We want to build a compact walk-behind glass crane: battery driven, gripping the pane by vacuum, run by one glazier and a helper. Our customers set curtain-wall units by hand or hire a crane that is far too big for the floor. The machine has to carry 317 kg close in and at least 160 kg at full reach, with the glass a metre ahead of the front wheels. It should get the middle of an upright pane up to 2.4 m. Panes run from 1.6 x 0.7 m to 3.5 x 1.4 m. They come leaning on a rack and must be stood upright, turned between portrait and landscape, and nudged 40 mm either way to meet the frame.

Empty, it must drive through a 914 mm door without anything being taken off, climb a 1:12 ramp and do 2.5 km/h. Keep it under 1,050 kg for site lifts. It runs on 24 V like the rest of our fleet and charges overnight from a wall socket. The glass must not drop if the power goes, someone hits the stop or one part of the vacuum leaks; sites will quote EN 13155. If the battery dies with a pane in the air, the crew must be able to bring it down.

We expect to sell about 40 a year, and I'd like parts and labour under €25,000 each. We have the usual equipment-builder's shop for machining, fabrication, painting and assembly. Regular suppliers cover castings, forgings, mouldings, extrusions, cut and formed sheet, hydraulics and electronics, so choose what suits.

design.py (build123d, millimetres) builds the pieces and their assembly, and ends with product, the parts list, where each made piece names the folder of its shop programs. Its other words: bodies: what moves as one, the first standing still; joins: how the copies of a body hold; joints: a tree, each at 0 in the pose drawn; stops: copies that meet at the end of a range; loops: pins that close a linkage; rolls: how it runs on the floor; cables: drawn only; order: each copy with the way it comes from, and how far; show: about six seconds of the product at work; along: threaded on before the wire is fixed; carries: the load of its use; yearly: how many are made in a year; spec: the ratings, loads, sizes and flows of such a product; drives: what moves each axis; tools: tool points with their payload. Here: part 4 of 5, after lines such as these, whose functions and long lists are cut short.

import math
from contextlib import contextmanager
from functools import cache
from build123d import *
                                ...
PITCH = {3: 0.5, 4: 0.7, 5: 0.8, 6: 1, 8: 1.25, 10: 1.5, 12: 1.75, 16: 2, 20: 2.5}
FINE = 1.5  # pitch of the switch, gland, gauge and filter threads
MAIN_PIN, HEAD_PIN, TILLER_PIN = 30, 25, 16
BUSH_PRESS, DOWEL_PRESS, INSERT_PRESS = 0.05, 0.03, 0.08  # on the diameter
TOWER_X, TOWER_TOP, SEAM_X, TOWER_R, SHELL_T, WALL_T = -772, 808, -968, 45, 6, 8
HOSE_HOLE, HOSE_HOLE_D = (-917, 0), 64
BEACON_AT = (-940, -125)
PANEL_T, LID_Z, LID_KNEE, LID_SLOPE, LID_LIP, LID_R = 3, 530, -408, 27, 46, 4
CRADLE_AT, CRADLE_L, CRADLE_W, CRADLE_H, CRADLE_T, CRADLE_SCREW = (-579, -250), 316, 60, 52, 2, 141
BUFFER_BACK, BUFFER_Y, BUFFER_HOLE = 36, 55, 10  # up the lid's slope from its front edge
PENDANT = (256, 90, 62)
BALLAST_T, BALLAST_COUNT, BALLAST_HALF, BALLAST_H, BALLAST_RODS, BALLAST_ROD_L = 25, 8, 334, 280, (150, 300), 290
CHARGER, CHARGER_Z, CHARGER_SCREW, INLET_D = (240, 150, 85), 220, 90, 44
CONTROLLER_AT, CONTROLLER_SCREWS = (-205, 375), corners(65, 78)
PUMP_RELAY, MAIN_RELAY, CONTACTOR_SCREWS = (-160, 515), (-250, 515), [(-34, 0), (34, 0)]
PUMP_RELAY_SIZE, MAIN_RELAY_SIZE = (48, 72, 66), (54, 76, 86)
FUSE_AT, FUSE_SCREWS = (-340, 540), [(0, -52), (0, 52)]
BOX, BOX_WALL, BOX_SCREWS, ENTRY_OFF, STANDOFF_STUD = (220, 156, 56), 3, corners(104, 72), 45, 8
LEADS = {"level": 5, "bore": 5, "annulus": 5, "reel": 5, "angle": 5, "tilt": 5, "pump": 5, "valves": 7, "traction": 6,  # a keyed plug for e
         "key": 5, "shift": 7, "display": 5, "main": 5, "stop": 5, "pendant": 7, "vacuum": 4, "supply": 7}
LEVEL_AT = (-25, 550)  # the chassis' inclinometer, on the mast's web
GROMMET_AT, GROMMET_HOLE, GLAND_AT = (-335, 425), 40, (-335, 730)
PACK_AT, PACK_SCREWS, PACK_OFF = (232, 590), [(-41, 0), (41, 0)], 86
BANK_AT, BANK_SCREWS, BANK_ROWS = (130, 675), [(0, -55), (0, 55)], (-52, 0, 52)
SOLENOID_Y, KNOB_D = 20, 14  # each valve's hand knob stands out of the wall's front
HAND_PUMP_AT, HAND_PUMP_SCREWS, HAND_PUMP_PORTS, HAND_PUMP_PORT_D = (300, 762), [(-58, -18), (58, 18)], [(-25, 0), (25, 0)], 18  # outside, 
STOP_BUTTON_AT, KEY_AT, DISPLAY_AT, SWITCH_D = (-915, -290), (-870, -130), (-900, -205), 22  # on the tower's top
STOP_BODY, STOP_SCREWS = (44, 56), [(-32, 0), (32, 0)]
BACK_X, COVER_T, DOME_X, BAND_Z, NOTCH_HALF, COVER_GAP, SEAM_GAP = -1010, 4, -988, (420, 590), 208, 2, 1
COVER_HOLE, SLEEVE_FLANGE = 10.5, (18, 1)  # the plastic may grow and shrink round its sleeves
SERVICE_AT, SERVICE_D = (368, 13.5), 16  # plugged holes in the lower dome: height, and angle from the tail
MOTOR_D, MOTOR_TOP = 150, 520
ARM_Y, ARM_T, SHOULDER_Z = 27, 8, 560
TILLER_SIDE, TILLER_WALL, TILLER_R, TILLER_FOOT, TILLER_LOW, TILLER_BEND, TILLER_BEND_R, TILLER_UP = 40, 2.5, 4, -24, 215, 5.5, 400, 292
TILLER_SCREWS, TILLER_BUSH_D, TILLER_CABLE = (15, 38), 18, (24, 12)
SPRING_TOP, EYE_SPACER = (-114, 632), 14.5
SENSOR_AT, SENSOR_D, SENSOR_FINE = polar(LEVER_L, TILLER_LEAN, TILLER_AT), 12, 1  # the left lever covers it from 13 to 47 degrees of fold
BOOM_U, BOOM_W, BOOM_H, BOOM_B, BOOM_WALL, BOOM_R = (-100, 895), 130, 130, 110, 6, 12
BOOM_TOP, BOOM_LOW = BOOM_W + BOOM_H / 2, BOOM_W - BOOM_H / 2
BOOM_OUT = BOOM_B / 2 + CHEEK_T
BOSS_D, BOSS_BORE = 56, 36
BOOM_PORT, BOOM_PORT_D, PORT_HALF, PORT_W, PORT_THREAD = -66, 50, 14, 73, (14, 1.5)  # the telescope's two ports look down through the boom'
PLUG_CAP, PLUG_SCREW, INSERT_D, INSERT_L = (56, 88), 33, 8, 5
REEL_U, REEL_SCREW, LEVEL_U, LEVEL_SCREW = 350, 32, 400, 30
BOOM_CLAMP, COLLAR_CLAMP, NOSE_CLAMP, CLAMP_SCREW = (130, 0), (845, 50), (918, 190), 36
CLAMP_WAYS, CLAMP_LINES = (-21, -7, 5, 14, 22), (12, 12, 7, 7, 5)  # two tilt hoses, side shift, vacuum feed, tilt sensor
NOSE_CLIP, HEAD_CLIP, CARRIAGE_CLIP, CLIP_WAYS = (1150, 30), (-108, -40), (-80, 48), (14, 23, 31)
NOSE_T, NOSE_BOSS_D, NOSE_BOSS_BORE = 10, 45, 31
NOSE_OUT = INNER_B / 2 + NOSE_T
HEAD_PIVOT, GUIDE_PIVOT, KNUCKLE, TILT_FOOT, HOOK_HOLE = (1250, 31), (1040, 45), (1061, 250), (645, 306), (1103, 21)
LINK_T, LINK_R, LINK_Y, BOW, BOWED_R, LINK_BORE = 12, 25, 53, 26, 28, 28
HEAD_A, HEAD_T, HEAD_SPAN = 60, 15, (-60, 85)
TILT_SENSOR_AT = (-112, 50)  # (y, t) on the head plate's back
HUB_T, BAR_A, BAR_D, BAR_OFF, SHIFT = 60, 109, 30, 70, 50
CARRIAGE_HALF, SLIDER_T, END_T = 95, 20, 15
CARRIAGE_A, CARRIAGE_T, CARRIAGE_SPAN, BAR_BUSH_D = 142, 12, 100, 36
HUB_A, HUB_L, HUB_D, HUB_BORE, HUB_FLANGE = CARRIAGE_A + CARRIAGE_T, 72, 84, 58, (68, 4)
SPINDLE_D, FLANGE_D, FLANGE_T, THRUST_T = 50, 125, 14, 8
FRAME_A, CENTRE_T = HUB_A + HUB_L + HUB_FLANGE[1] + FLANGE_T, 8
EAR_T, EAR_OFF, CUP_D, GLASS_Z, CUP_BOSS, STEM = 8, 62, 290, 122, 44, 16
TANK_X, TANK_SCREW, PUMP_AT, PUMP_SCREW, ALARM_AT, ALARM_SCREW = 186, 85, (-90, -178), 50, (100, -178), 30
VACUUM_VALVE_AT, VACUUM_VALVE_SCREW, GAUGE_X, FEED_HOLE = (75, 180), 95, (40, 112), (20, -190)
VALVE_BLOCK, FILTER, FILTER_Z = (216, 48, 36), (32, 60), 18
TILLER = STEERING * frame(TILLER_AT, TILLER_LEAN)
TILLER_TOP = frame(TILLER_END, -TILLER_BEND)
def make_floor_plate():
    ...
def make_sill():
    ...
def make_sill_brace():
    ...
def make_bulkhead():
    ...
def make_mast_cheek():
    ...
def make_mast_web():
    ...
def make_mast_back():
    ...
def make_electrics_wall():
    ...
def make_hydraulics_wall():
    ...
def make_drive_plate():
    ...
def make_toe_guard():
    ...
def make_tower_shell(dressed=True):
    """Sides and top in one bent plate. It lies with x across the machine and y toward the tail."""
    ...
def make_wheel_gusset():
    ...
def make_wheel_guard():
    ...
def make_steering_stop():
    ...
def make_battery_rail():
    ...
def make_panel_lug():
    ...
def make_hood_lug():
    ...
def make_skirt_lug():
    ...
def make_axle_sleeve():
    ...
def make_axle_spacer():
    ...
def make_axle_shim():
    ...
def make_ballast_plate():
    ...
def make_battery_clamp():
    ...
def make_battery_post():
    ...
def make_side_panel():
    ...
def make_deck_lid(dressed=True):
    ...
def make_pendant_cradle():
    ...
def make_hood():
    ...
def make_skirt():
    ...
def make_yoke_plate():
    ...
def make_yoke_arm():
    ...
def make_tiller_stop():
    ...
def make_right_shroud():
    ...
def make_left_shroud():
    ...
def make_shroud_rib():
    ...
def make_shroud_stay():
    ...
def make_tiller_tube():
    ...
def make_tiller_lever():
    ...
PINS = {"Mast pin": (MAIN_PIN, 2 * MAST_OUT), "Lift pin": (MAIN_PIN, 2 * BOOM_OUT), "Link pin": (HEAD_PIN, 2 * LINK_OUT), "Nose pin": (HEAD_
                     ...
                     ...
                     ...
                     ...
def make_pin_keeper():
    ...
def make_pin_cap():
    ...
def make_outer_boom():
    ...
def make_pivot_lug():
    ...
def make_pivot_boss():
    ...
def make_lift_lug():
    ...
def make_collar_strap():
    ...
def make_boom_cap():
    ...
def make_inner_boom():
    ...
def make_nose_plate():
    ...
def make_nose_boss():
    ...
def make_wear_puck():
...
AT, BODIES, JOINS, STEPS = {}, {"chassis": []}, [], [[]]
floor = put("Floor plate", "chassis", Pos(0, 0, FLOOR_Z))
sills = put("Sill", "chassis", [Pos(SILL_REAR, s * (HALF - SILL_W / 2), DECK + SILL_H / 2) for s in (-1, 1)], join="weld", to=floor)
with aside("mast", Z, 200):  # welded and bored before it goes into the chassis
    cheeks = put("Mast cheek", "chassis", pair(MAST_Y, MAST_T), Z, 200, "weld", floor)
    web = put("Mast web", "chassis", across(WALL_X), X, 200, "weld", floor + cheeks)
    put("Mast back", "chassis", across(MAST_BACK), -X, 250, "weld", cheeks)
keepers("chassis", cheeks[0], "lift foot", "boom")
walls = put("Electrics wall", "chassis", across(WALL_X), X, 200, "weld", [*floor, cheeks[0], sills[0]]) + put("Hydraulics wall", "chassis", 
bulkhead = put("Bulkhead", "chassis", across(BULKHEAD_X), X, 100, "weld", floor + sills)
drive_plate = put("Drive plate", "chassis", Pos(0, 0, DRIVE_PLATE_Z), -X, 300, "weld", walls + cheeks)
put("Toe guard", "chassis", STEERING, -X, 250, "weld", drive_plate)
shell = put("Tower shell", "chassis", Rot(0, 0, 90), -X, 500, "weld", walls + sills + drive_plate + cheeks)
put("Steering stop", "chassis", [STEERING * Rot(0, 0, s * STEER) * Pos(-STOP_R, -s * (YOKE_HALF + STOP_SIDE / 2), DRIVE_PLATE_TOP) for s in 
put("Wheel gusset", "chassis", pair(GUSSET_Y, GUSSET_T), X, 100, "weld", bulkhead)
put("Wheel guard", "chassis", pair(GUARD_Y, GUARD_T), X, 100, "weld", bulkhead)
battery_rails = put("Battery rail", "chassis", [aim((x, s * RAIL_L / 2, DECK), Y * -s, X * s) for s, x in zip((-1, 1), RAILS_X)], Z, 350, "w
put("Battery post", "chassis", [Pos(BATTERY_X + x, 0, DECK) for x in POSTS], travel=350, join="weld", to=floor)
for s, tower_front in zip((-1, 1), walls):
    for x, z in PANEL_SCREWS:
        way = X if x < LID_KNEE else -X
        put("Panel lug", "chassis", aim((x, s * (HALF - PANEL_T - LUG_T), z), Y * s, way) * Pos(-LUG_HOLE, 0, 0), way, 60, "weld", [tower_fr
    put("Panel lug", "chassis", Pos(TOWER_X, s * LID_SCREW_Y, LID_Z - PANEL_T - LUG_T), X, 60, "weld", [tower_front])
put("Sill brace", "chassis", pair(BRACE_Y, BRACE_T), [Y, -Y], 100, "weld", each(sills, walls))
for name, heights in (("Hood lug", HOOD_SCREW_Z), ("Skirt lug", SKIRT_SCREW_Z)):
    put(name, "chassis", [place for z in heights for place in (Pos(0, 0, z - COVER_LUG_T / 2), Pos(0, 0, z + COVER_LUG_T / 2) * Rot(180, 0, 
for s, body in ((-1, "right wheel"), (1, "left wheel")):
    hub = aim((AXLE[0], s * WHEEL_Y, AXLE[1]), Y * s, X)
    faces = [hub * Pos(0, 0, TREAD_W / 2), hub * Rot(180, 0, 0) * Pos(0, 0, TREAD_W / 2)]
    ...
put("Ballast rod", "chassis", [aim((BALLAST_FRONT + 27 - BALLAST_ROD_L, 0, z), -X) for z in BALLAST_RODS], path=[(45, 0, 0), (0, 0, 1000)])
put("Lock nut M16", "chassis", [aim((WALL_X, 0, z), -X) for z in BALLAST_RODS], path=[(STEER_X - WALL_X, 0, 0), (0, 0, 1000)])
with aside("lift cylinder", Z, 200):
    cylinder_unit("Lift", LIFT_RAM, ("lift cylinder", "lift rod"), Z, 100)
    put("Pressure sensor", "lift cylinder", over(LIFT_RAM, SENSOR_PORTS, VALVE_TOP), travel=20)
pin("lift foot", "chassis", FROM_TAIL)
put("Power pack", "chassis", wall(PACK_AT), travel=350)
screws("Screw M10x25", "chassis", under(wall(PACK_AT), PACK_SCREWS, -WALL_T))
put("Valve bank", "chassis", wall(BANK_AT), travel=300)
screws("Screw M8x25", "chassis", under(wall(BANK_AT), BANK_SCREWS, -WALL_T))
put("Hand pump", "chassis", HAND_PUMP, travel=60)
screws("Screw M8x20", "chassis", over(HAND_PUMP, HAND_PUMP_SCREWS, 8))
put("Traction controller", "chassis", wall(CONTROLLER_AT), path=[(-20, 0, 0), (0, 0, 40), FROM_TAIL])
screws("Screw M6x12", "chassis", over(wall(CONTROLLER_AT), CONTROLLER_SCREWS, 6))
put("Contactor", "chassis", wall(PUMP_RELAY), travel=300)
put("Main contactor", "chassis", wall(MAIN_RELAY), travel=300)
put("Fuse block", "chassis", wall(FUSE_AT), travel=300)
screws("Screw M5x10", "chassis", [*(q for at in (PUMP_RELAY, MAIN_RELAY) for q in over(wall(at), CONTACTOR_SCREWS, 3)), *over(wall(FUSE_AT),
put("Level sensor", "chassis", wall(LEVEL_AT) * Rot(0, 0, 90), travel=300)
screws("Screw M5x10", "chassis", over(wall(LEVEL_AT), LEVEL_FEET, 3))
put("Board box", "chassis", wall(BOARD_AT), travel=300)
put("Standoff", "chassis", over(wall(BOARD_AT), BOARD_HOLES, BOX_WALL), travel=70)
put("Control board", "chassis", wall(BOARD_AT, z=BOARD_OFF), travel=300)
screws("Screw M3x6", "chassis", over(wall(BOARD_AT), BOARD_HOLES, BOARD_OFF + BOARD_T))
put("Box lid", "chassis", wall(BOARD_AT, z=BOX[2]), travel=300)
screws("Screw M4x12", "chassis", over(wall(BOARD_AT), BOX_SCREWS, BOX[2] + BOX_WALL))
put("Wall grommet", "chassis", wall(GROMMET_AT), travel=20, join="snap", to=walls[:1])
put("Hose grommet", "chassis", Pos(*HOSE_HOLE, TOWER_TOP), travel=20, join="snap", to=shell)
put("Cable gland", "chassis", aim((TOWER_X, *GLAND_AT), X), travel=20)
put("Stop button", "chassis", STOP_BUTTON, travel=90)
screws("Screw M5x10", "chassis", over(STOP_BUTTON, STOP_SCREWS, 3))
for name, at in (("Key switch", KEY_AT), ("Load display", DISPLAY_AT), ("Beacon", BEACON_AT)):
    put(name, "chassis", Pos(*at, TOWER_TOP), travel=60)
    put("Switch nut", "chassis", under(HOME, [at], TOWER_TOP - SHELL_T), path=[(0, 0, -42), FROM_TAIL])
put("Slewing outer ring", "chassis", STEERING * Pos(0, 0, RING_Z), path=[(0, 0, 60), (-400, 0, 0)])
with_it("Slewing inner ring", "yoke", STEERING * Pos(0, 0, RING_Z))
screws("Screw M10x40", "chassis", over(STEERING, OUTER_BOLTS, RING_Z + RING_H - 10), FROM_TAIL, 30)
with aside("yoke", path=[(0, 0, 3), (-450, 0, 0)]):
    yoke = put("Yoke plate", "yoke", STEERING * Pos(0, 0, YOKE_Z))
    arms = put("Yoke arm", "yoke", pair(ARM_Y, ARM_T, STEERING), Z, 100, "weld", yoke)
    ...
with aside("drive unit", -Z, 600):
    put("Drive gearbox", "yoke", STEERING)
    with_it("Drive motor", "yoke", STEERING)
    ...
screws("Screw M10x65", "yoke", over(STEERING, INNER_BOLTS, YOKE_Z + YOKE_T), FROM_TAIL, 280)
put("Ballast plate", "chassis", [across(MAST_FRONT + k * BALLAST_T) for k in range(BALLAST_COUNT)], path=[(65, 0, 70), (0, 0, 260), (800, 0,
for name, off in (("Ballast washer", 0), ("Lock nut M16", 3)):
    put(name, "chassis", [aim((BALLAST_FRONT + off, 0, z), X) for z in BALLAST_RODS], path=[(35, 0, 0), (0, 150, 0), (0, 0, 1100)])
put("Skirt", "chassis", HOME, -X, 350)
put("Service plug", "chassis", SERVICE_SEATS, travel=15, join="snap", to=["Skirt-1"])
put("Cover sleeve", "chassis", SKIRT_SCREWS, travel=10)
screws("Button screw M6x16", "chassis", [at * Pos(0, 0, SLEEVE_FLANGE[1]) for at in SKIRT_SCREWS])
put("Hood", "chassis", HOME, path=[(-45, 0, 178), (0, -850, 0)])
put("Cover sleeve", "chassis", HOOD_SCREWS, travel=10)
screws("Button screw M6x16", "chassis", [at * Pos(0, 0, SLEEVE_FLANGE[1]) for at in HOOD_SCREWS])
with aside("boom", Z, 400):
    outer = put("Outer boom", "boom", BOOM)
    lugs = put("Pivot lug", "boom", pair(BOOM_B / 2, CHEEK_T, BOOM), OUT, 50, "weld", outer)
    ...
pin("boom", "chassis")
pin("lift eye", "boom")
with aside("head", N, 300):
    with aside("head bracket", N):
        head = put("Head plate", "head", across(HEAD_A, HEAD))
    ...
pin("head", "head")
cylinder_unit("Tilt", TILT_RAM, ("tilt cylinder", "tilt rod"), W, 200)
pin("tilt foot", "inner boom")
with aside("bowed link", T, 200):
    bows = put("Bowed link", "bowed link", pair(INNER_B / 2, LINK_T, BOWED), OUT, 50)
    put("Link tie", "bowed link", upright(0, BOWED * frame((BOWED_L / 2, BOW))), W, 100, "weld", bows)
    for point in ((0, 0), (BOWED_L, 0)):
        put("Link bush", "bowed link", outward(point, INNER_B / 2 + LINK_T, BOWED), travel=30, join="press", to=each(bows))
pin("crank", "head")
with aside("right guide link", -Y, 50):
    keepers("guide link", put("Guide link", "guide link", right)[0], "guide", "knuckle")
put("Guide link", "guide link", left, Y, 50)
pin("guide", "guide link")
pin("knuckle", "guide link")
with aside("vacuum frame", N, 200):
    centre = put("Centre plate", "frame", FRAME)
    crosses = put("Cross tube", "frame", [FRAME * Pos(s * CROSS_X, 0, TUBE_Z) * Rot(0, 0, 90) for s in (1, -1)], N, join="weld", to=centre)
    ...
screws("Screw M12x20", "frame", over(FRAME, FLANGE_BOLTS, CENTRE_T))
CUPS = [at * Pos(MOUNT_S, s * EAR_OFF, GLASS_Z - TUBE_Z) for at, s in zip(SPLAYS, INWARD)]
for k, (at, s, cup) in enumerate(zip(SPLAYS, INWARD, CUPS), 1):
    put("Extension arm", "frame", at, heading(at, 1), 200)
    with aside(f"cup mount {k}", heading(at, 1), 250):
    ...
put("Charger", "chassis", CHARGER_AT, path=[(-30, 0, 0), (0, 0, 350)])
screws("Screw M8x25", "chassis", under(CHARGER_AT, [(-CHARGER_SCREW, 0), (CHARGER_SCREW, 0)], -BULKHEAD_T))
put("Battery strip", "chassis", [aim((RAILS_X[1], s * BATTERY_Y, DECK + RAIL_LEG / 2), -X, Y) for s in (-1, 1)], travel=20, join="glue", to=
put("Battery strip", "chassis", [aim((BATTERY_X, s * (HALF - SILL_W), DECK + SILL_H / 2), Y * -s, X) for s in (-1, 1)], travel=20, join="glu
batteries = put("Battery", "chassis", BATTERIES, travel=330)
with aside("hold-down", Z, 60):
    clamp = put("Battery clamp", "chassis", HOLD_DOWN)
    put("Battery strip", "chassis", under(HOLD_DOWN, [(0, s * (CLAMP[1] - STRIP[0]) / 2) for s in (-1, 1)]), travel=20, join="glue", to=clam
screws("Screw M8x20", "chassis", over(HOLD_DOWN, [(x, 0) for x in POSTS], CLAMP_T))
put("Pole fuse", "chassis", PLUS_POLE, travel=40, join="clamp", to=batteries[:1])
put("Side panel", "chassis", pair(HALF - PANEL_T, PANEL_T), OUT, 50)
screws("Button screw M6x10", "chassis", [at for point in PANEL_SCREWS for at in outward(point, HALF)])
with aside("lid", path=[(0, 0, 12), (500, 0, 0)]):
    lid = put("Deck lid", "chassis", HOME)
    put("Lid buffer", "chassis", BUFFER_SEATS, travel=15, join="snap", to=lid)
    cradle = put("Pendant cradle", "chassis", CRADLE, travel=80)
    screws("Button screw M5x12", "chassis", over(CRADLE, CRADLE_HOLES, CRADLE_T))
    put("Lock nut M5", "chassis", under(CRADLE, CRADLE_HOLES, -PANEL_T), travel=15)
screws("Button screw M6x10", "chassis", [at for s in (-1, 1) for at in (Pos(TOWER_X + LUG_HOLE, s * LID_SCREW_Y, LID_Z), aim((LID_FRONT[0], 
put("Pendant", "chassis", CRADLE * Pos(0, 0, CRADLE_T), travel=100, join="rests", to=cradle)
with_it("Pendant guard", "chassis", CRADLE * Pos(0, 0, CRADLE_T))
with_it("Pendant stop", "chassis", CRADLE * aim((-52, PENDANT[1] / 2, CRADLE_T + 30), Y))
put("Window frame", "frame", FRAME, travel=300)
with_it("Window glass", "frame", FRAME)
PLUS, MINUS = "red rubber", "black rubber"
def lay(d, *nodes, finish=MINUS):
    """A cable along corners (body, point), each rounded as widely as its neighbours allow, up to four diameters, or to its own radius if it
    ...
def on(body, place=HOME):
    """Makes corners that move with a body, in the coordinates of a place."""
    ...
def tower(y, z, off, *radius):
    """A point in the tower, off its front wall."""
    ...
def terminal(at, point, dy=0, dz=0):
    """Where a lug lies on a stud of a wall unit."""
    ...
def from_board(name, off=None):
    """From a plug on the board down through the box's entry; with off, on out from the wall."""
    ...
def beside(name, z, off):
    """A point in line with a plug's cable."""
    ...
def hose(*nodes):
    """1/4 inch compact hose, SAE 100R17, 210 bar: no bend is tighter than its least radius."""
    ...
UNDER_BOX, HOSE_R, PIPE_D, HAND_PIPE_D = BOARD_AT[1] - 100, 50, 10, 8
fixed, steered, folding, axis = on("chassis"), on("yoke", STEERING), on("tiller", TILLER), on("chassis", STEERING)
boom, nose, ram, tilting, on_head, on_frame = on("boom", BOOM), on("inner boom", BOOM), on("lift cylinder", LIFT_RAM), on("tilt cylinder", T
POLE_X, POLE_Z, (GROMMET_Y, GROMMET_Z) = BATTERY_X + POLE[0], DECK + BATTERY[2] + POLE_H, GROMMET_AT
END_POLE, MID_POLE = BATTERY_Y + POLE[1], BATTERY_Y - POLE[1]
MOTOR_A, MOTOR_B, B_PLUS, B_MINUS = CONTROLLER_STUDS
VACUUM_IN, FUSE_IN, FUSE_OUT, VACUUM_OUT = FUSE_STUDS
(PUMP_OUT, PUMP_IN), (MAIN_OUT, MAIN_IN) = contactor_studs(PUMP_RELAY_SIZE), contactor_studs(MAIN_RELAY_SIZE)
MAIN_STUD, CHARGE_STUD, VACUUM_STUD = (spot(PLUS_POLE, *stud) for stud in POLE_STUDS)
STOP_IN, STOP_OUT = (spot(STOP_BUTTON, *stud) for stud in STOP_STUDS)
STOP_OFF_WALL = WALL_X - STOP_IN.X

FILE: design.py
lay(10, fixed(*MAIN_STUD), fixed(MAIN_STUD.X, MAIN_STUD.Y, GROMMET_Z + 8), fixed(-600, GROMMET_Y, GROMMET_Z + 8), tower(GROMMET_Y, GROMMET_Z + 8, STOP_OFF_WALL),
    tower(STOP_IN.Y, 670, STOP_OFF_WALL), fixed(*STOP_IN), finish=PLUS)
lay(5, fixed(*VACUUM_STUD), fixed(VACUUM_STUD.X, VACUUM_STUD.Y, GROMMET_Z + 25), fixed(-520, GROMMET_Y - 11, GROMMET_Z + 25), fixed(-700, GROMMET_Y - 11, GROMMET_Z), tower(GROMMET_Y - 11, GROMMET_Z, 42),
    terminal(FUSE_AT, VACUUM_IN, dz=-4), finish=PLUS)
lay(10, fixed(POLE_X, END_POLE, POLE_Z), fixed(POLE_X, END_POLE, GROMMET_Z), fixed(-520, 200, GROMMET_Z - 8), fixed(-620, GROMMET_Y, GROMMET_Z - 8), tower(GROMMET_Y, GROMMET_Z - 8, 66), terminal(CONTROLLER_AT, B_MINUS, -6))
CHARGER_TOP, SIGNAL_Z, SIGNAL_OFF = CHARGER_Z + CHARGER[1] / 2, CONTROLLER_AT[1] - 42, 70
lay(5, fixed(-205, -100, CHARGER_TOP), fixed(-205, -100, CHARGE_STUD.Z - 5), fixed(-290, CHARGE_STUD.Y, CHARGE_STUD.Z - 5), fixed(*(CHARGE_STUD + (4, 0, -5))), finish=PLUS)
lay(5, fixed(-205, 100, CHARGER_TOP), fixed(-205, 100, POLE_Z - 8), fixed(-290, END_POLE, POLE_Z - 8), fixed(POLE_X + 9, END_POLE, POLE_Z - 8))
lay(5, fixed(-205, -70, CHARGER_TOP), fixed(-205, -70, 395), fixed(-420, -170, 400), fixed(-700, GROMMET_Y + 10, GROMMET_Z), tower(GROMMET_Y + 10, GROMMET_Z, 24),
    tower(-305, SIGNAL_Z, 40), tower(-290, SIGNAL_Z, 95), tower(-235, SIGNAL_Z, 95), tower(-235, SIGNAL_Z, SIGNAL_OFF))  # charging inhibits travel

# Power in the tower
lay(10, fixed(*STOP_OUT), tower(STOP_OUT.Y, 610, STOP_OFF_WALL), terminal(MAIN_RELAY, MAIN_IN, dz=4), finish=PLUS)
lay(5, terminal(MAIN_RELAY, MAIN_IN, -4), tower(-296, FUSE_AT[1], 98), tower(-305, FUSE_AT[1], 42), terminal(FUSE_AT, FUSE_IN, 4), finish=PLUS)
lay(10, terminal(MAIN_RELAY, MAIN_OUT, 4), terminal(PUMP_RELAY, PUMP_IN, -4), finish=PLUS)
lay(10, terminal(MAIN_RELAY, MAIN_OUT, dz=-4), tower(-232, 465, 98), terminal(CONTROLLER_AT, B_PLUS, dz=6), finish=PLUS)
PUMP_STUDS = [(x, 165, PACK_OFF + 72) for x in (18, -18)]
lay(10, terminal(PUMP_RELAY, PUMP_OUT, dz=4), tower(-147, 590, 104), tower(-147, 655, 178), tower(214, 655, 178), tower(214, 710, 152), terminal(PACK_AT, PUMP_STUDS[0], dz=-4), finish=PLUS)
lay(10, terminal(CONTROLLER_AT, B_MINUS, dz=6), tower(-250, 450, 66), tower(-250, 490, 130), tower(-240, 634, 178), tower(250, 634, 178), tower(250, 710, 152), terminal(PACK_AT, PUMP_STUDS[1], dz=-4))

# The board's supply, key, stop loops, coils and bus
KEY, DISPLAY, BEACON = (Vector(*at, TOWER_TOP - 40) for at in (KEY_AT, DISPLAY_AT, BEACON_AT))
lay(LEADS["supply"], *from_board("supply"), beside("supply", FUSE_AT[1] + FUSE_OUT[1], ENTRY_OFF), terminal(FUSE_AT, FUSE_OUT, 4))
lay(LEADS["key"], *from_board("key", 78), beside("key", 670, 78), fixed(KEY.X, KEY.Y, 735), fixed(*KEY))
lay(LEADS["stop"], *from_board("stop", 78), beside("stop", 775, 78), fixed(*polar(STOP_BODY[0] / 2, 30, STOP_BUTTON_AT), 775))
lay(LEADS["main"], *from_board("main"), beside("main", MAIN_RELAY[1] + MAIN_RELAY_SIZE[1] / 2, ENTRY_OFF))
lay(LEADS["pump"], *from_board("pump"), beside("pump", PUMP_RELAY[1] + PUMP_RELAY_SIZE[1] / 2, ENTRY_OFF))
lay(LEADS["traction"], *from_board("traction"), beside("traction", 470, ENTRY_OFF), beside("traction", 470, 100), tower(-200, SIGNAL_Z, 100), tower(-200, SIGNAL_Z, SIGNAL_OFF))
lay(LEADS["valves"], *from_board("valves", 90), beside("valves", 615, 90), beside("valves", 615, 160), tower(BANK_AT[0] + SOLENOID_Y, 615, 160), tower(BANK_AT[0] + SOLENOID_Y, 615, 122))
lay(LEADS["display"], *from_board("display", 78), beside("display", 725, 78), fixed(DISPLAY.X, DISPLAY.Y, 745), fixed(*DISPLAY))
lay(4, fixed(DISPLAY.X, DISPLAY.Y + 9.5, DISPLAY.Z + 8), fixed(DISPLAY.X, BEACON.Y, BEACON.Z + 8), fixed(BEACON.X + 9.5, BEACON.Y, BEACON.Z + 8))
lay(LEADS["level"], *from_board("level", 78), beside("level", 602, 78), tower(LEVEL_AT[0], 597, 70), tower(LEVEL_AT[0], 600, 14), tower(LEVEL_AT[0], LEVEL_AT[1] + 18, 14))
lay(LEADS["pendant"], *from_board("pendant", 90), beside("pendant", GLAND_AT[1], 90), tower(*GLAND_AT, 90), fixed(-725, *GLAND_AT), fixed(-665, GLAND_AT[0], LID_Z + 35),
    fixed(-665, CRADLE_AT[1] - PENDANT[1] / 2, LID_Z + 30), finish="white rubber")

# Down the steering axis: motor, brake with Hall sensor, tiller head and tiller switch
for k, (stud, (x, y, z)) in enumerate(zip((MOTOR_A, MOTOR_B), MOTOR_STUDS)):
    start = terminal(CONTROLLER_AT, stud, dz=6)
    side = start[1].Y
    lay(8, start, tower(side, 448, 66), tower(side - 12, 480, 104), tower(side - 12, 725, 120), axis(6, 9 * k - 9, 740), steered(6, 9 * k - 9, 635), steered(x, y, 595), steered(x, y, z))
lay(5, tower(-215, SIGNAL_Z, SIGNAL_OFF), tower(-215, SIGNAL_Z, 118), tower(-215, 700, 150), axis(-4, -8, 725), steered(-4, -8, 625), steered(-4, -38, 600), steered(-4, -38, MOTOR_TOP + 45))
lay(6, tower(-225, SIGNAL_Z, SIGNAL_OFF), tower(-225, SIGNAL_Z, 130), tower(-225, 710, 160), axis(-4, 2, 755), steered(-4, 2, 605), steered(-95, 16, 595), steered(-115, 16, 495), steered(-160, 14, 490),
    folding(38, 0, TILLER_CABLE[0]), folding(-9, 0, TILLER_CABLE[0]), folding(-9, 0, TILLER_LOW + 20), on("tiller", TILLER * TILLER_TOP)(0, 0, -50))
SENSOR_Y = ARM_Y + ARM_T + 8
lay(4, tower(-208, SIGNAL_Z, SIGNAL_OFF), tower(-208, SIGNAL_Z, 138), tower(-208, 680, 165), axis(-4, 11, 712), steered(-4, 11, 612), steered(-100, SENSOR_Y, 600), steered(-100, SENSOR_Y, SENSOR_AT[1]),
    steered(SENSOR_AT[0] + SENSOR_D / 2, SENSOR_Y, SENSOR_AT[1]))

# Hydraulics: steel pipes from pump to valve bank and back, from tank to hand pump and on to the bank, and the lift cylinder's hoses
PORT_Y, PORTS_Z = BANK_AT[0] - ELBOW[0], [BANK_AT[1] + y + dy for y in BANK_ROWS for dy in (-13, 13)]
lay(PIPE_D, tower(180, PACK_AT[1] - 35, 14), tower(180, 495, 14, 30), tower(104, 495, 14, 30), tower(104, BANK_AT[1] - 80, 14), finish="zinc steel")
lay(PIPE_D, tower(226, PACK_AT[1] + 35, 14), tower(226, 690, 14, 30), tower(BANK_AT[0] + 36, 690, 14), finish="zinc steel")
(DELIVERY_Y, SUCTION_Y), HAND_PUMP_Z = (HAND_PUMP_AT[0] + y for y, _ in HAND_PUMP_PORTS), HAND_PUMP_AT[1]
lay(HAND_PIPE_D, tower(PACK_AT[0] + 60, PACK_AT[1], 14), tower(SUCTION_Y, PACK_AT[1], 14, 25), tower(SUCTION_Y, HAND_PUMP_Z - HAND_PUMP_PORT_D / 2, 14), finish="zinc steel")
lay(HAND_PIPE_D, tower(DELIVERY_Y - HAND_PUMP_PORT_D / 2, HAND_PUMP_Z, 14), tower(232, HAND_PUMP_Z, 14), tower(200, 742, 14), tower(BANK_AT[0] + 36, 742, 14), finish="zinc steel")


def from_bank(k, y):
    """From a port's elbow, with room for the ferrule ahead of the first bend."""
    return tower(PORT_Y, PORTS_Z[k], ELBOW[1]), tower(min(y, PORT_Y - 40 - HOSE_R), PORTS_Z[k], ELBOW[1])


# Each lift hose lies in a free loop behind the mast, with 100 or more to spare
hose(*from_bank(0, -61), tower(-59, 672, 25), tower(20, 715, 22), fixed(-735, 24, 727, 100), ram(235, 0, -56, 300), ram(470, 0, ROD_PORT[2], 300), ram(ROD_PORT[0] - 11, 0, ROD_PORT[2]))
hose(*from_bank(1, -156), tower(-96, 770, 135), tower(4, 672, 112), fixed(-735, -46, 734, 100), ram(255, -58, -66), ram(262, -52, 44), ram(170, -22, 41))
for name, (x, y) in zip(("bore", "annulus"), SENSOR_PORTS):
    z = 686 + y / 4
    lay(LEADS[name], *from_board(name, 78), beside(name, 620, 78), beside(name, z, 94), tower(y - 36, z, 94), fixed(-840, y - 36, z), fixed(-850, y, 830, 60), ram(x - 25, y, VALVE_TOP + 45), ram(x, y, VALVE_TOP + 42), ram(x, y, VALVE_TOP + 16))


def up_the_mast(dx, y, u):
    """Through the tower's top and round behind the boom's pivot."""
    return fixed(HOSE_HOLE[0] + dx, y, 890 + dx, 70), boom(u - 4, y, u - 30, 70)


UNDER = BOOM_LOW - WAY_Z
# Each telescope hose lies in a free bow behind the mast, which the boom draws on as it goes down
for k, y, bow in ((2, -PORT_HALF, (-960, -60, 710)), (3, PORT_HALF, (-980, -30, 720))):
    hose(*from_bank(k, PORT_HALF), fixed(*bow), fixed(HOSE_HOLE[0] - 14, y, 795), *up_the_mast(-14, y, BOOM_PORT + 4), boom(BOOM_PORT, y, PORT_W - ADAPTER_L))
for name, y, end in (("reel", -5, [boom(-40, -33, UNDER), boom(200, -36, UNDER + 10), boom(250, 0, UNDER + 4), boom(REEL_U - 75, 0, UNDER)]),
                     ("angle", 5, [boom(-40, 38, UNDER), boom(250, 42, UNDER), boom(300, 68, UNDER), boom(340, 68, BOOM_W), boom(LEVEL_U - 18, 68, BOOM_W)])):
    lay(LEADS[name], *from_board(name, 78), beside(name, 660, 78), beside(name, 715 + y, 118), tower(-50, 765 + y, 118), fixed(HOSE_HOLE[0] + 17, y, 775 + y), *up_the_mast(17, y, -36), *end)
lay(1, boom(REEL_U + 60, 0, UNDER), nose(GUIDE_PIVOT[0] - NOSE_BOSS_D / 2 - 5, 0, GUIDE_PIVOT[1] - 3), finish="stainless steel")


def along_the_boom(k):
    """Line k goes through two clamps, and leaves the collar in the loop that the telescope draws out."""
    y, out, u, sag = -CLAMP_WAYS[k], -BOOM_OUT - WAY_Z, COLLAR_CLAMP[0] + CLAMP_WAYS[k], (-38, -50, -60, -68, -75)[k]
    return [*up_the_mast(2, y, -48), boom(-48, y, UNDER), boom(165, y, UNDER), boom(255, y - 49, UNDER), boom(520, y - 49, UNDER, 200), boom(650, out, UNDER - 8 * k - 6, 200), boom(u, out, sag, HOSE_R + 8 * k), boom(u, out, 135 + 13 * k, HOSE_R)]


for k, y in enumerate((12, -12)):  # tilt
    hose(*from_bank(4 + k, -CLAMP_WAYS[k]), fixed(HOSE_HOLE[0] + 2, -CLAMP_WAYS[k], TOWER_TOP), *along_the_boom(k),
        boom(620, -80 - 13 * k, 85 + 10 * k, 130), nose(520, -75 - 13 * k, 270, 130), tilting(-40, y - 20, 62, 100), tilting(80, y, 62, 200), tilting(135, y, 62))


def to_the_head(k):
    w, out = NOSE_CLAMP[1] + CLAMP_WAYS[k], -NOSE_OUT - WAY_Z
    held = on("inner boom", AT["Cable clip"][0] * Pos(CLIP_WAYS[k - 2], 0, WAY_Z))
    return [fixed(HOSE_HOLE[0] + 2, -CLAMP_WAYS[k], 705 + 7 * k), *along_the_boom(k), boom(570, -86 - 8 * k, 105, 110), nose(540, -66 - 8 * k, 330, 110), nose(830, out, w, 150), nose(970, out, w, 80),
            nose(1050, -88, 100 + 12 * k, 150), held(0, 35, 0), held(0, -25, 0)]


def through_the_head_clip(k):
    held = on("head", AT["Cable clip"][1] * Pos(CLIP_WAYS[k], 0, WAY_Z))
    return nose(HEAD_PIVOT[0] - 10, -115 - 10 * k, HEAD_PIVOT[1] + 14 + 9 * k), held(0, 35, 0), held(0, -45 - 15 * k, 0)


lay(LEADS["shift"], *from_board("shift", 90), beside("shift", 655, 90), tower(-215, 690, 135), *to_the_head(2), *through_the_head_clip(0), on_head(10, -250, -60), on_head(10, -250, SHIFT_MOTOR[1]),
    on_head(SHIFT_MOTOR[0] - 30, -250, SHIFT_MOTOR[1]))
lay(LEADS["tilt"], *from_board("tilt", 78), beside("tilt", 650, 78), beside("tilt", 690, 124), *to_the_head(4), nose(HEAD_PIVOT[0] - 30, -165, HEAD_PIVOT[1] + 30),
    on_head(HEAD_A - 14, TILT_SENSOR_AT[0] + 12, -5), on_head(HEAD_A - 14, TILT_SENSOR_AT[0] + 12, TILT_SENSOR_AT[1] - 18))
on_carriage = on("carriage", AT["Cable clip"][2] * Pos(CLIP_WAYS[1], 0, WAY_Z))
lay(7, terminal(FUSE_AT, VACUUM_OUT, dz=4), tower(FUSE_AT[0] - 9, 610, 42), tower(-320, 680, 105), tower(-215, 705, 135), *to_the_head(3), *through_the_head_clip(1), on_carriage(0, 90, 0), on_carriage(0, -35, 0),
    on_head(180, -340, -10, 100), on_frame(FEED[0] - 60, -340, -75, 100), on_frame(*FEED, -70), on_frame(*FEED, -36))
lay(5, on_frame(*FEED, 40), on_frame(*FEED, 82), on_frame(-ALARM_AT[0] + 32, FEED[1], 82), on_frame(-ALARM_AT[0] + 32, FEED[1], CENTRE_T + 52))
lay(5, tower(CONTROLLER_AT[0] - B_MINUS[0], CONTROLLER_AT[1] + B_MINUS[1], B_MINUS[2]), tower(-250, 415, 95), tower(-300, 460, 95), tower(-304, 505, 20), tower(FUSE_AT[0] + 18, 505, 20))  # minus of board and vacuum feed
lay(LEADS["vacuum"], *from_board("vacuum"), beside("vacuum", 576, ENTRY_OFF), tower(-300, 576, 20), tower(FUSE_AT[0] + 18, 576, 20))  # the bus joins the vacuum feed at the fuse block

# On the frame: two vacuum circuits. Each runs pump, check valve, tank, grip valve, filter, two cups on a diagonal, so the tanks keep their vacuum between picks.
VACUUM_HOSE, TANK_Z, PORT_Z, VALVE_FACE = 10, CENTRE_T + 45, CENTRE_T + FILTER_Z, VACUUM_VALVE_AT[1] - VALVE_BLOCK[1] / 2
lay(5, on_frame(-ALARM_AT[0] + 45, -160, 30), on_frame(-PUMP_AT[0] - 68, -160, 40))
lay(5, on_frame(-ALARM_AT[0], ALARM_AT[1] + 34, 14), on_frame(-VACUUM_VALVE_AT[0], -60, 14), on_frame(-VACUUM_VALVE_AT[0], VALVE_FACE, 14))
lay(VACUUM_HOSE, on_frame(45, PUMP_AT[1] + 32, 34), on_frame(45, -80, 34), on_frame(10, 80, PORT_Z), on_frame(10, VALVE_FACE, PORT_Z))
lay(VACUUM_HOSE, on_frame(VALVE_BLOCK[0] / 2 - VACUUM_VALVE_AT[0], VACUUM_VALVE_AT[1], PORT_Z), on_frame(TANK_X, VACUUM_VALVE_AT[1], TANK_Z), on_frame(TANK_X, 125, TANK_Z))
lay(VACUUM_HOSE, on_frame(10 - TANK_X, VALVE_FACE, 37), on_frame(10 - TANK_X, 125, 42))
BARBS = [-x + dx for x in GAUGE_X for dx in FILTER_BARBS]
for x, cup, way in zip(BARBS, (CUPS[1], CUPS[3], CUPS[2], CUPS[0]), ([(-20, 10, 98), (-320, 45, 98)], [(110, -45, 98), (320, -45, 98)], [(-125, -45, 98), (-320, -45, 98)], [(-60, -30, 60), (110, 45, 98), (320, 45, 98)])):
    back = on("frame", cup)
    lay(VACUUM_HOSE, on_frame(x, VALVE_FACE - FILTER[1], PORT_Z), on_frame(x, 30, PORT_Z), *(on_frame(*q, 150) for q in way), back(-230, 0, -64, 150), back(-CUP_PORT, 0, -85), back(-CUP_PORT, 0, -CUP_BOSS))

if __name__ == "__main__":
    assembly = Compound(children=[
        AT["Floor plate"][0] * make_floor_plate(),  # Floor plate-1
        *[at * make_sill() for at in AT["Sill"]],  # Sill
        *[at * make_mast_cheek() for at in AT["Mast cheek"]],  # Mast cheek
        *[at * make_pin_keeper() for at in AT["Mast keeper"]],  # Mast keeper
        AT["Mast web"][0] * make_mast_web(),  # Mast web-1
        AT["Mast back"][0] * make_mast_back(),  # Mast back-1
        AT["Electrics wall"][0] * make_electrics_wall(),  # Electrics wall-1

        AT["Hydraulics wall"][0] * make_hydraulics_wall(),  # Hydraulics wall-1
        AT["Bulkhead"][0] * make_bulkhead(),  # Bulkhead-1
        AT["Drive plate"][0] * make_drive_plate(),  # Drive plate-1
        AT["Toe guard"][0] * make_toe_guard(),  # Toe guard-1
        AT["Tower shell"][0] * make_tower_shell(),  # Tower shell-1
        *[at * make_steering_stop() for at in AT["Steering stop"]],  # Steering stop
        *[at * make_wheel_gusset() for at in AT["Wheel gusset"]],  # Wheel gusset
        *[at * make_wheel_guard() for at in AT["Wheel guard"]],  # Wheel guard
        *[at * make_battery_rail() for at in AT["Battery rail"]],  # Battery rail
        *[at * make_battery_post() for at in AT["Battery post"]],  # Battery post
        *[at * make_panel_lug() for at in AT["Panel lug"]],  # Panel lug
        *[at * make_sill_brace() for at in AT["Sill brace"]],  # Sill brace
        *[at * make_hood_lug() for at in AT["Hood lug"]],  # Hood lug
        *[at * make_skirt_lug() for at in AT["Skirt lug"]],  # Skirt lug
        *[at * make_front_wheel() for at in AT["Front wheel"]],  # Front wheel
        *[at * make_front_tyre() for at in AT["Front tyre"]],  # Front tyre
        *[at * make_bearing_outer() for at in AT["Bearing outer"]],  # Bearing outer
        *[at * make_bearing_inner() for at in AT["Bearing inner"]],  # Bearing inner
        *[at * make_axle_sleeve() for at in AT["Axle sleeve"]],  # Axle sleeve
        *[at * make_axle_spacer() for at in AT["Axle spacer"]],  # Axle spacer
        *[at * make_axle_shim() for at in AT["Axle shim"]],  # Axle shim
        *[at * hex_bolt(20, 120) for at in AT["Hex bolt M20x120"]],  # Hex bolt M20x120
        *[at * make_ballast_plate() for at in AT["Ballast plate"]],  # Ballast plate
        *[at * threaded_rod(16, BALLAST_ROD_L) for at in AT["Ballast rod"]],  # Ballast rod
        *[at * washer(17, 50, 3) for at in AT["Ballast washer"]],  # Ballast washer
        *[at * lock_nut(16) for at in AT["Lock nut M16"]],  # Lock nut M16
        AT["Lift barrel"][0] * make_lift_barrel(),  # Lift barrel-1
        AT["Lift rod"][0] * make_lift_rod(),  # Lift rod-1
        *[at * make_pressure_sensor() for at in AT["Pressure sensor"]],  # Pressure sensor
        *[at * make_mast_pin() for at in AT["Mast pin"]],  # Mast pin
        *[at * make_pin_cap() for at in AT["Pin cap"]],  # Pin cap
        *[at * button_screw(10, 20) for at in AT["Button screw M10x20"]],  # Button screw M10x20
        AT["Power pack"][0] * make_power_pack(),  # Power pack-1
        *[at * socket_screw(10, 25) for at in AT["Screw M10x25"]],  # Screw M10x25
        AT["Valve bank"][0] * make_valve_bank(),  # Valve bank-1
        AT["Hand pump"][0] * make_hand_pump(),  # Hand pump-1
        *[at * socket_screw(8, 25) for at in AT["Screw M8x25"]],  # Screw M8x25
        AT["Traction controller"][0] * make_traction_controller(),  # Traction controller-1
        *[at * socket_screw(6, 12) for at in AT["Screw M6x12"]],  # Screw M6x12
        AT["Contactor"][0] * make_contactor(),  # Contactor-1
        AT["Main contactor"][0] * make_main_contactor(),  # Main contactor-1
        AT["Fuse block"][0] * make_fuse_block(),  # Fuse block-1
        *[at * socket_screw(5, 10) for at in AT["Screw M5x10"]],  # Screw M5x10
        AT["Level sensor"][0] * make_inclinometer(),  # Level sensor-1
        AT["Board box"][0] * make_board_box(),  # Board box-1
        AT["Box lid"][0] * make_box_lid(),  # Box lid-1
        *[at * make_standoff() for at in AT["Standoff"]],  # Standoff
        AT["Control board"][0] * make_control_board(),  # Control board-1
        *[at * socket_screw(3, 6) for at in AT["Screw M3x6"]],  # Screw M3x6
        AT["Wall grommet"][0] * grommet(GROMMET_HOLE, WALL_T),  # Wall grommet-1
        AT["Hose grommet"][0] * grommet(HOSE_HOLE_D, SHELL_T),  # Hose grommet-1
        AT["Cable gland"][0] * make_gland(),  # Cable gland-1
        AT["Stop button"][0] * make_stop_button(),  # Stop button-1
        *[at * make_switch_nut() for at in AT["Switch nut"]],  # Switch nut
        AT["Key switch"][0] * make_key_switch(),  # Key switch-1
        AT["Load display"][0] * make_load_display(),  # Load display-1
        AT["Beacon"][0] * make_beacon(),  # Beacon-1
        AT["Slewing outer ring"][0] * make_slewing_outer(),  # Slewing outer ring-1
        AT["Slewing inner ring"][0] * make_slewing_inner(),  # Slewing inner ring-1
        *[at * socket_screw(10, 40) for at in AT["Screw M10x40"]],  # Screw M10x40
        AT["Yoke plate"][0] * make_yoke_plate(),  # Yoke plate-1
        *[at * make_yoke_arm() for at in AT["Yoke arm"]],  # Yoke arm
        *[at * make_shroud_stay() for at in AT["Shroud stay"]],  # Shroud stay
        AT["Tiller stop"][0] * make_tiller_stop(),  # Tiller stop-1
        AT["Tiller tube"][0] * make_tiller_tube(),  # Tiller tube-1
        *[at * make_tiller_lever() for at in AT["Tiller lever"]],  # Tiller lever
        *[at * bush(TILLER_PIN + 0.05, TILLER_BUSH_D, 7.2, 24, 1.5) for at in AT["Tiller bush"]],  # Tiller bush
        AT["Tiller grommet"][0] * grommet(TILLER_CABLE[1], TILLER_WALL),  # Tiller grommet-1
        AT["Tiller head"][0] * make_tiller_head(),  # Tiller head-1
        AT["Belly button"][0] * make_belly_button(),  # Belly button-1
        *[at * button_screw(6, 16) for at in AT["Button screw M6x16"]],  # Button screw M6x16
        AT["Dowel 16x70"][0] * dowel(16, 70),  # Dowel 16x70-1
        *[at * washer(8.2, 14, EYE_SPACER) for at in AT["Eye spacer"]],  # Eye spacer
        AT["Gas spring barrel"][0] * make_gas_spring(),  # Gas spring barrel-1
        AT["Gas spring rod"][0] * make_gas_rod(),  # Gas spring rod-1
        AT["Dowel 8x50"][0] * dowel(8, 50),  # Dowel 8x50-1
        AT["Dowel 8x70"][0] * dowel(8, 70),  # Dowel 8x70-1
        AT["Tiller switch"][0] * make_tiller_switch(),  # Tiller switch-1
        AT["Right shroud"][0] * make_right_shroud(),  # Right shroud-1
        *[at * make_shroud_rib() for at in AT["Shroud rib"]],  # Shroud rib
        *[at * socket_screw(4, 12) for at in AT["Screw M4x12"]],  # Screw M4x12
        AT["Left shroud"][0] * make_left_shroud(),  # Left shroud-1
        AT["Drive gearbox"][0] * make_drive_gearbox(),  # Drive gearbox-1
        AT["Drive motor"][0] * make_drive_motor(),  # Drive motor-1
        AT["Drive brake"][0] * make_drive_brake(),  # Drive brake-1
        AT["Drive hub"][0] * make_drive_hub(),  # Drive hub-1
        AT["Drive wheel"][0] * make_drive_wheel(),  # Drive wheel-1
        AT["Drive tyre"][0] * make_drive_tyre(),  # Drive tyre-1
        *[at * hex_bolt(10, 25) for at in AT["Hex bolt M10x25"]],  # Hex bolt M10x25
        *[at * socket_screw(10, 65) for at in AT["Screw M10x65"]],  # Screw M10x65
        AT["Skirt"][0] * make_skirt(),  # Skirt-1
        *[at * push_in(SERVICE_D, COVER_T, 22, 2) for at in AT["Service plug"]],  # Service plug
        *[at * bush(6.2, 7.5, COVER_T - 0.02, *SLEEVE_FLANGE, press=0, close=0) for at in AT["Cover sleeve"]],  # Cover sleeve
        AT["Hood"][0] * make_hood(),  # Hood-1
        AT["Outer boom"][0] * make_outer_boom(),  # Outer boom-1
        *[at * make_pivot_lug() for at in AT["Pivot lug"]],  # Pivot lug
        AT["Pivot boss"][0] * make_pivot_boss(),  # Pivot boss-1
        *[at * make_lift_lug() for at in AT["Lift lug"]],  # Lift lug
        *[at * make_pin_keeper() for at in AT["Pin keeper"]],  # Pin keeper
        *[at * make_collar_strap() for at in AT["Collar strap"]],  # Collar strap
        AT["Boom cap"][0] * make_boom_cap(),  # Boom cap-1
        AT["Grease nipple"][0] * make_grease_nipple(),  # Grease nipple-1
        *[at * bush(MAIN_PIN, BOSS_BORE, 30, 46, 4) for at in AT["Boom bush"]],  # Boom bush
        AT["Inner boom"][0] * make_inner_boom(),  # Inner boom-1
        *[at * make_nose_plate() for at in AT["Nose plate"]],  # Nose plate
        *[at * make_nose_boss() for at in AT["Nose boss"]],  # Nose boss
        *[at * bush(HEAD_PIN, NOSE_BOSS_BORE, 25, 38, 2.5) for at in AT["Nose bush"]],  # Nose bush
        *[at * socket_screw(5, 8) for at in AT["Screw M5x8"]],  # Screw M5x8
        AT["Telescope barrel"][0] * make_telescope_barrel(),  # Telescope barrel-1
        AT["Telescope rod"][0] * make_telescope_rod(),  # Telescope rod-1
        *[at * make_port_adapter() for at in AT["Port adapter"]],  # Port adapter
        *[at * make_nose_pin() for at in AT["Nose pin"]],  # Nose pin
        *[at * make_round_shim() for at in AT["Round shim"]],  # Round shim
        *[at * make_wear_puck() for at in AT["Wear puck"]],  # Wear puck
        *[at * make_pad_shim() for at in AT["Pad shim"]],  # Pad shim
        *[at * make_wear_pad() for at in AT["Wear pad"]],  # Wear pad
        *[at * washer(5, INSERT_D + INSERT_PRESS, 12) for at in AT["Pad pin"]],  # Pad pin
        *[at * make_link_pin() for at in AT["Link pin"]],  # Link pin
        *[at * bush(5, INSERT_D, INSERT_L, press=INSERT_PRESS, close=0) for at in AT["Pad insert"]],  # Pad insert
        *[at * button_screw(5, 16) for at in AT["Button screw M5x16"]],  # Button screw M5x16
        *[at * make_wear_plug() for at in AT["Wear plug"]],  # Wear plug
        *[at * make_plug_cap() for at in AT["Plug cap"]],  # Plug cap
        *[at * button_screw(6, 12) for at in AT["Button screw M6x12"]],  # Button screw M6x12
        AT["Wire reel"][0] * make_wire_reel(),  # Wire reel-1
        AT["Inclinometer"][0] * make_inclinometer(),  # Inclinometer-1
        *[at * make_hose_clamp() for at in AT["Hose clamp"]],  # Hose clamp
        *[at * make_cable_clip() for at in AT["Cable clip"]],  # Cable clip
        AT["Lift pin"][0] * make_lift_pin(),  # Lift pin-1
        AT["Head plate"][0] * make_head_plate(),  # Head plate-1
        *[at * make_head_lug() for at in AT["Head lug"]],  # Head lug
        *[at * make_head_end() for at in AT["Head end"]],  # Head end
        AT["Tilt sensor"][0] * make_inclinometer(),  # Tilt sensor-1
        AT["Carriage plate"][0] * make_carriage_plate(),  # Carriage plate-1
        AT["Open slider"][0] * make_open_slider(),  # Open slider-1
        AT["Driven slider"][0] * make_driven_slider(),  # Driven slider-1
        AT["Hub"][0] * make_hub(),  # Hub-1
        AT["Index arm"][0] * make_index_arm(),  # Index arm-1
        AT["Index boss"][0] * make_index_boss(),  # Index boss-1
        *[at * bush(BAR_D + 0.05, BAR_BUSH_D, SLIDER_T) for at in AT["Bar bush"]],  # Bar bush
        *[at * bush(SPINDLE_D, HUB_BORE, 30, *HUB_FLANGE) for at in AT["Hub bush"]],  # Hub bush
        AT["Index plunger"][0] * make_index_plunger(),  # Index plunger-1
        AT["Index pin"][0] * make_index_pin(),  # Index pin-1
        AT["Spindle"][0] * make_spindle(),  # Spindle-1
        AT["Dowel 8x20"][0] * dowel(8, 20),  # Dowel 8x20-1
        AT["Thrust cap"][0] * make_thrust_cap(),  # Thrust cap-1
        *[at * sunk_screw(8, 25) for at in AT["Sunk screw M8x25"]],  # Sunk screw M8x25
        *[at * make_shift_bar() for at in AT["Shift bar"]],  # Shift bar
        AT["Shift actuator"][0] * make_shift_actuator(),  # Shift actuator-1
        AT["Shift rod"][0] * make_shift_rod(),  # Shift rod-1
        *[at * socket_screw(8, 20) for at in AT["Screw M8x20"]],  # Screw M8x20
        AT["Lock nut M12"][0] * lock_nut(12),  # Lock nut M12-1
        AT["Tilt barrel"][0] * make_tilt_barrel(),  # Tilt barrel-1
        AT["Tilt rod"][0] * make_tilt_rod(),  # Tilt rod-1
        *[at * make_bowed_link() for at in AT["Bowed link"]],  # Bowed link
        AT["Link tie"][0] * make_link_tie(),  # Link tie-1
        *[at * bush(HEAD_PIN, LINK_BORE, LINK_T) for at in AT["Link bush"]],  # Link bush
        *[at * make_guide_link() for at in AT["Guide link"]],  # Guide link
        AT["Centre plate"][0] * make_centre_plate(),  # Centre plate-1
        *[at * make_cross_tube() for at in AT["Cross tube"]],  # Cross tube
        *[at * make_frame_rail() for at in AT["Frame rail"]],  # Frame rail
        *[at * make_arm_socket() for at in AT["Arm socket"]],  # Arm socket
        *[at * make_socket_ear() for at in AT["Socket ear"]],  # Socket ear
        AT["Frame handle"][0] * make_frame_handle(),  # Frame handle-1
        *[at * make_turn_stop() for at in AT["Turn stop"]],  # Turn stop
        *[at * make_vacuum_tank() for at in AT["Vacuum tank"]],  # Vacuum tank
        AT["Vacuum pump"][0] * make_vacuum_pump(),  # Vacuum pump-1
        AT["Vacuum alarm"][0] * make_vacuum_alarm(),  # Vacuum alarm-1
        AT["Vacuum valves"][0] * make_vacuum_valves(),  # Vacuum valves-1
        *[at * make_vacuum_filter() for at in AT["Vacuum filter"]],  # Vacuum filter
        *[at * button_screw(6, 20) for at in AT["Button screw M6x20"]],  # Button screw M6x20
        *[at * make_vacuum_gauge() for at in AT["Vacuum gauge"]],  # Vacuum gauge
        AT["Frame socket"][0] * make_frame_socket(),  # Frame socket-1
        *[at * socket_screw(12, 20) for at in AT["Screw M12x20"]],  # Screw M12x20
        *[at * make_extension_arm() for at in AT["Extension arm"]],  # Extension arm
        *[at * make_cup_sleeve() for at in AT["Cup sleeve"]],  # Cup sleeve
        *[at * make_cup_ear() for at in AT["Cup ear"]],  # Cup ear
        *[at * make_lock_pin() for at in AT["Lock pin"]],  # Lock pin
        *[at * make_lock_clip() for at in AT["Lock clip"]],  # Lock clip
        *[at * make_cup_spring() for at in AT["Cup spring"]],  # Cup spring
        *[at * make_cup_plate() for at in AT["Cup plate"]],  # Cup plate
        *[at * make_cup_pad() for at in AT["Cup pad"]],  # Cup pad
        AT["Charger"][0] * make_charger(),  # Charger-1
        *[at * make_battery_strip() for at in AT["Battery strip"]],  # Battery strip
        *[at * make_battery() for at in AT["Battery"]],  # Battery
        AT["Battery clamp"][0] * make_battery_clamp(),  # Battery clamp-1
        AT["Pole fuse"][0] * make_pole_fuse(),  # Pole fuse-1
        *[at * make_side_panel() for at in AT["Side panel"]],  # Side panel
        *[at * button_screw(6, 10) for at in AT["Button screw M6x10"]],  # Button screw M6x10
        AT["Deck lid"][0] * make_deck_lid(),  # Deck lid-1
        *[at * push_in(BUFFER_HOLE, PANEL_T, 24, 14) for at in AT["Lid buffer"]],  # Lid buffer
        AT["Pendant cradle"][0] * make_pendant_cradle(),  # Pendant cradle-1
        *[at * button_screw(5, 12) for at in AT["Button screw M5x12"]],  # Button screw M5x12
        *[at * lock_nut(5) for at in AT["Lock nut M5"]],  # Lock nut M5
        AT["Pendant"][0] * make_pendant(),  # Pendant-1
        AT["Pendant guard"][0] * make_pendant_guard(),  # Pendant guard-1
        AT["Pendant stop"][0] * make_pendant_stop(),  # Pendant stop-1
        AT["Window frame"][0] * make_window_frame(),  # Window frame-1
        AT["Window glass"][0] * make_window_glass(),  # Window glass-1
    ])

WHITE, RED, YELLOW, BLACK = "#e8e8e4 paint", "#9c1f26 paint", "#dfa51c paint", "black paint"
S355, S235, DC01 = "structural steel S355", "mild steel S235", "steel DC01"


def made(material, finish, *names):
    return {name: {"folder": name.lower().replace(" ", "_"), "material": material, "finish": finish} for name in names}


def unit(title, **parts):
    """The parts of one bought unit: finish, material, grams and, if it has any, threads."""
    return {name.replace("_", " "): {"bought": title, **dict(zip(("finish", "material", "grams", "threads"), part))} for name, part in parts.items()}


def female(d, start, end, pitch=None): return {"male": False, "d": d, "pitch": pitch or PITCH[d], "from": list(start), "to": list(end)}
def male(d, start, end, pitch=None): return {**female(d, start, end, pitch), "male": True}
def feet(d, depth, points, z=0): return [female(d, (x, y, z), (x, y, z + depth)) for x, y in points]


STANDARDS = {"Screw": "ISO4762", "Button screw": "ISO7380", "Sunk screw": "ISO10642", "Hex bolt": "ISO4017", "Lock nut": "ISO7040", "Dowel": "ISO2338"}
SWITCH_THREAD = [male(SWITCH_D, (0, 0, 0), (0, 0, -12), FINE)]
STEEL, BRONZE = ("steel", S235), ("bronze", "phosphor bronze")
PIECES = {
    **made(S355, WHITE, "Floor plate", "Sill", "Sill brace", "Bulkhead", "Mast cheek", "Mast web", "Mast back", "Electrics wall", "Hydraulics wall", "Drive plate", "Tower shell", "Wheel gusset", "Wheel guard",
           "Steering stop", "Battery rail", "Battery post", "Panel lug", "Hood lug", "Skirt lug", "Tiller lever"),
    **made(S235, WHITE, "Tiller tube", "Toe guard"),
    **made(S235, BLACK, "Ballast plate", "Battery clamp"),
    **made(S355, BLACK, "Yoke plate", "Yoke arm", "Shroud stay", "Tiller stop"),
    **made(S235, "#1c1c22 paint", "Right shroud", "Left shroud", "Shroud rib", "Pendant cradle"),
    **made(S235, RED, "Side panel", "Deck lid"),
    **made("ASA", "#e8e8e4 plastic", "Hood", "Skirt"),
    **made(S355, RED, "Outer boom", "Pivot lug", "Pivot boss", "Lift lug", "Collar strap", "Boom cap", "Inner boom", "Nose plate", "Nose boss", "Plug cap", "Guide link", "Bowed link", "Link tie",
           "Head lug", "Head plate", "Head end", "Open slider", "Driven slider", "Carriage plate", "Hub", "Index arm", "Index boss", "Pin keeper"),
    "Mast keeper": {"folder": "pin_keeper", "material": S355, "finish": WHITE},
    **made("PA6", "black plastic", "Wear puck", "Wear plug", "Wear pad"),  # the oil-filled cast grade, greased
    **made("stainless steel 304", "stainless steel", "Pad shim", "Round shim", "Axle shim"),
    **made("alloy steel 42CrMo4", "chrome", *PINS),
    **made(S355, "zinc steel", "Pin cap", "Thrust cap", "Axle sleeve", "Axle spacer", "Cup sleeve", "Cup ear"),
    **made("steel C45", "chrome", "Spindle"),
    **made("hardened shaft steel", "chrome", "Shift bar"),
    **made(S355, YELLOW, "Centre plate", "Turn stop", "Frame rail", "Cross tube", "Arm socket", "Socket ear", "Extension arm"),
    **made(S235, YELLOW, "Frame handle"),
    **made("spring steel", "zinc steel", "Cup spring"),
    **made("FR4", "green plastic", "Control board"),
    **{name: {"bought": f"{STANDARDS[name.rpartition(' ')[0]]} {name.rpartition(' ')[2]}"} for name in AT if name.rpartition(" ")[0] in STANDARDS},
    "Ballast rod": {"bought": f"ROD M16x{BALLAST_ROD_L}"}, "Cable gland": {"bought": "GLAND M12", "finish": "grey plastic"},
    **unit("large washer 17 x 50 x 3, ISO 7093", Ballast_washer=(*STEEL, 41)),
    **unit("polypropylene clamp for five lines of 5 to 12 mm", Hose_clamp=("black plastic", "PP", 40)),
    **unit("cushioned clamp for three cables of 5 to 7 mm", Cable_clip=("black plastic", "PA6", 11)),
    **unit("grease nipple M6, DIN 71412", Grease_nipple=("zinc steel", S235, 3, [male(6, (0, 0, 0), (0, 0, -5))])),
    **unit("long hydraulic adapter M14 x 1.5 to 9/16-18, 350 bar", Port_adapter=("zinc steel", S235, 45, [male(PORT_THREAD[0], (0, 0, 0), (0, 0, -10), PORT_THREAD[1])])),
    **unit("rubber blanking plug for a 16 mm hole", Service_plug=("black rubber", "rubber EPDM", 3)),
    **unit("push-in rubber buffer 24 x 14", Lid_buffer=("black rubber", "rubber EPDM", 7)),
    **unit("die-cast box 220 x 156 x 56, IP65, with a split entry for 17 cables", Board_box=("grey paint", "aluminium A380", 620, feet(4, -14, BOX_SCREWS, BOX[2]))),
    **unit("die-cast lid 220 x 156 with its gasket, IP65", Box_lid=("grey paint", "aluminium A380", 270)),
    **unit("knurled brass press-in insert M5 x 5", Pad_insert=("brass", "brass C360", 1.3, feet(5, -INSERT_L, [(0, 0)]))),
    **unit("spring pin 8 x 12, ISO 8752", Pad_pin=("steel", "spring steel", 2.9)),
    **unit("flanged steel limiter sleeve 6.2 x 7.5 x 4", Cover_sleeve=("zinc steel", S235, 2.2)),
    **unit("rubber grommet for a 12 mm hole", Tiller_grommet=("black rubber", "rubber EPDM", 1)),
    **unit("clevis pin 10 x 65, ISO 2341", Lock_pin=("zinc steel", S235, 47)),
    "Lock clip": {"bought": "R-clip 2.5 mm, DIN 11024", "finish": "zinc steel", "material": "spring steel", "grams": 3.5, "flexible": True},
    **unit("nylon spacer 8.2 x 14 x 14.5", Eye_spacer=("white plastic", "PA6", 2)),
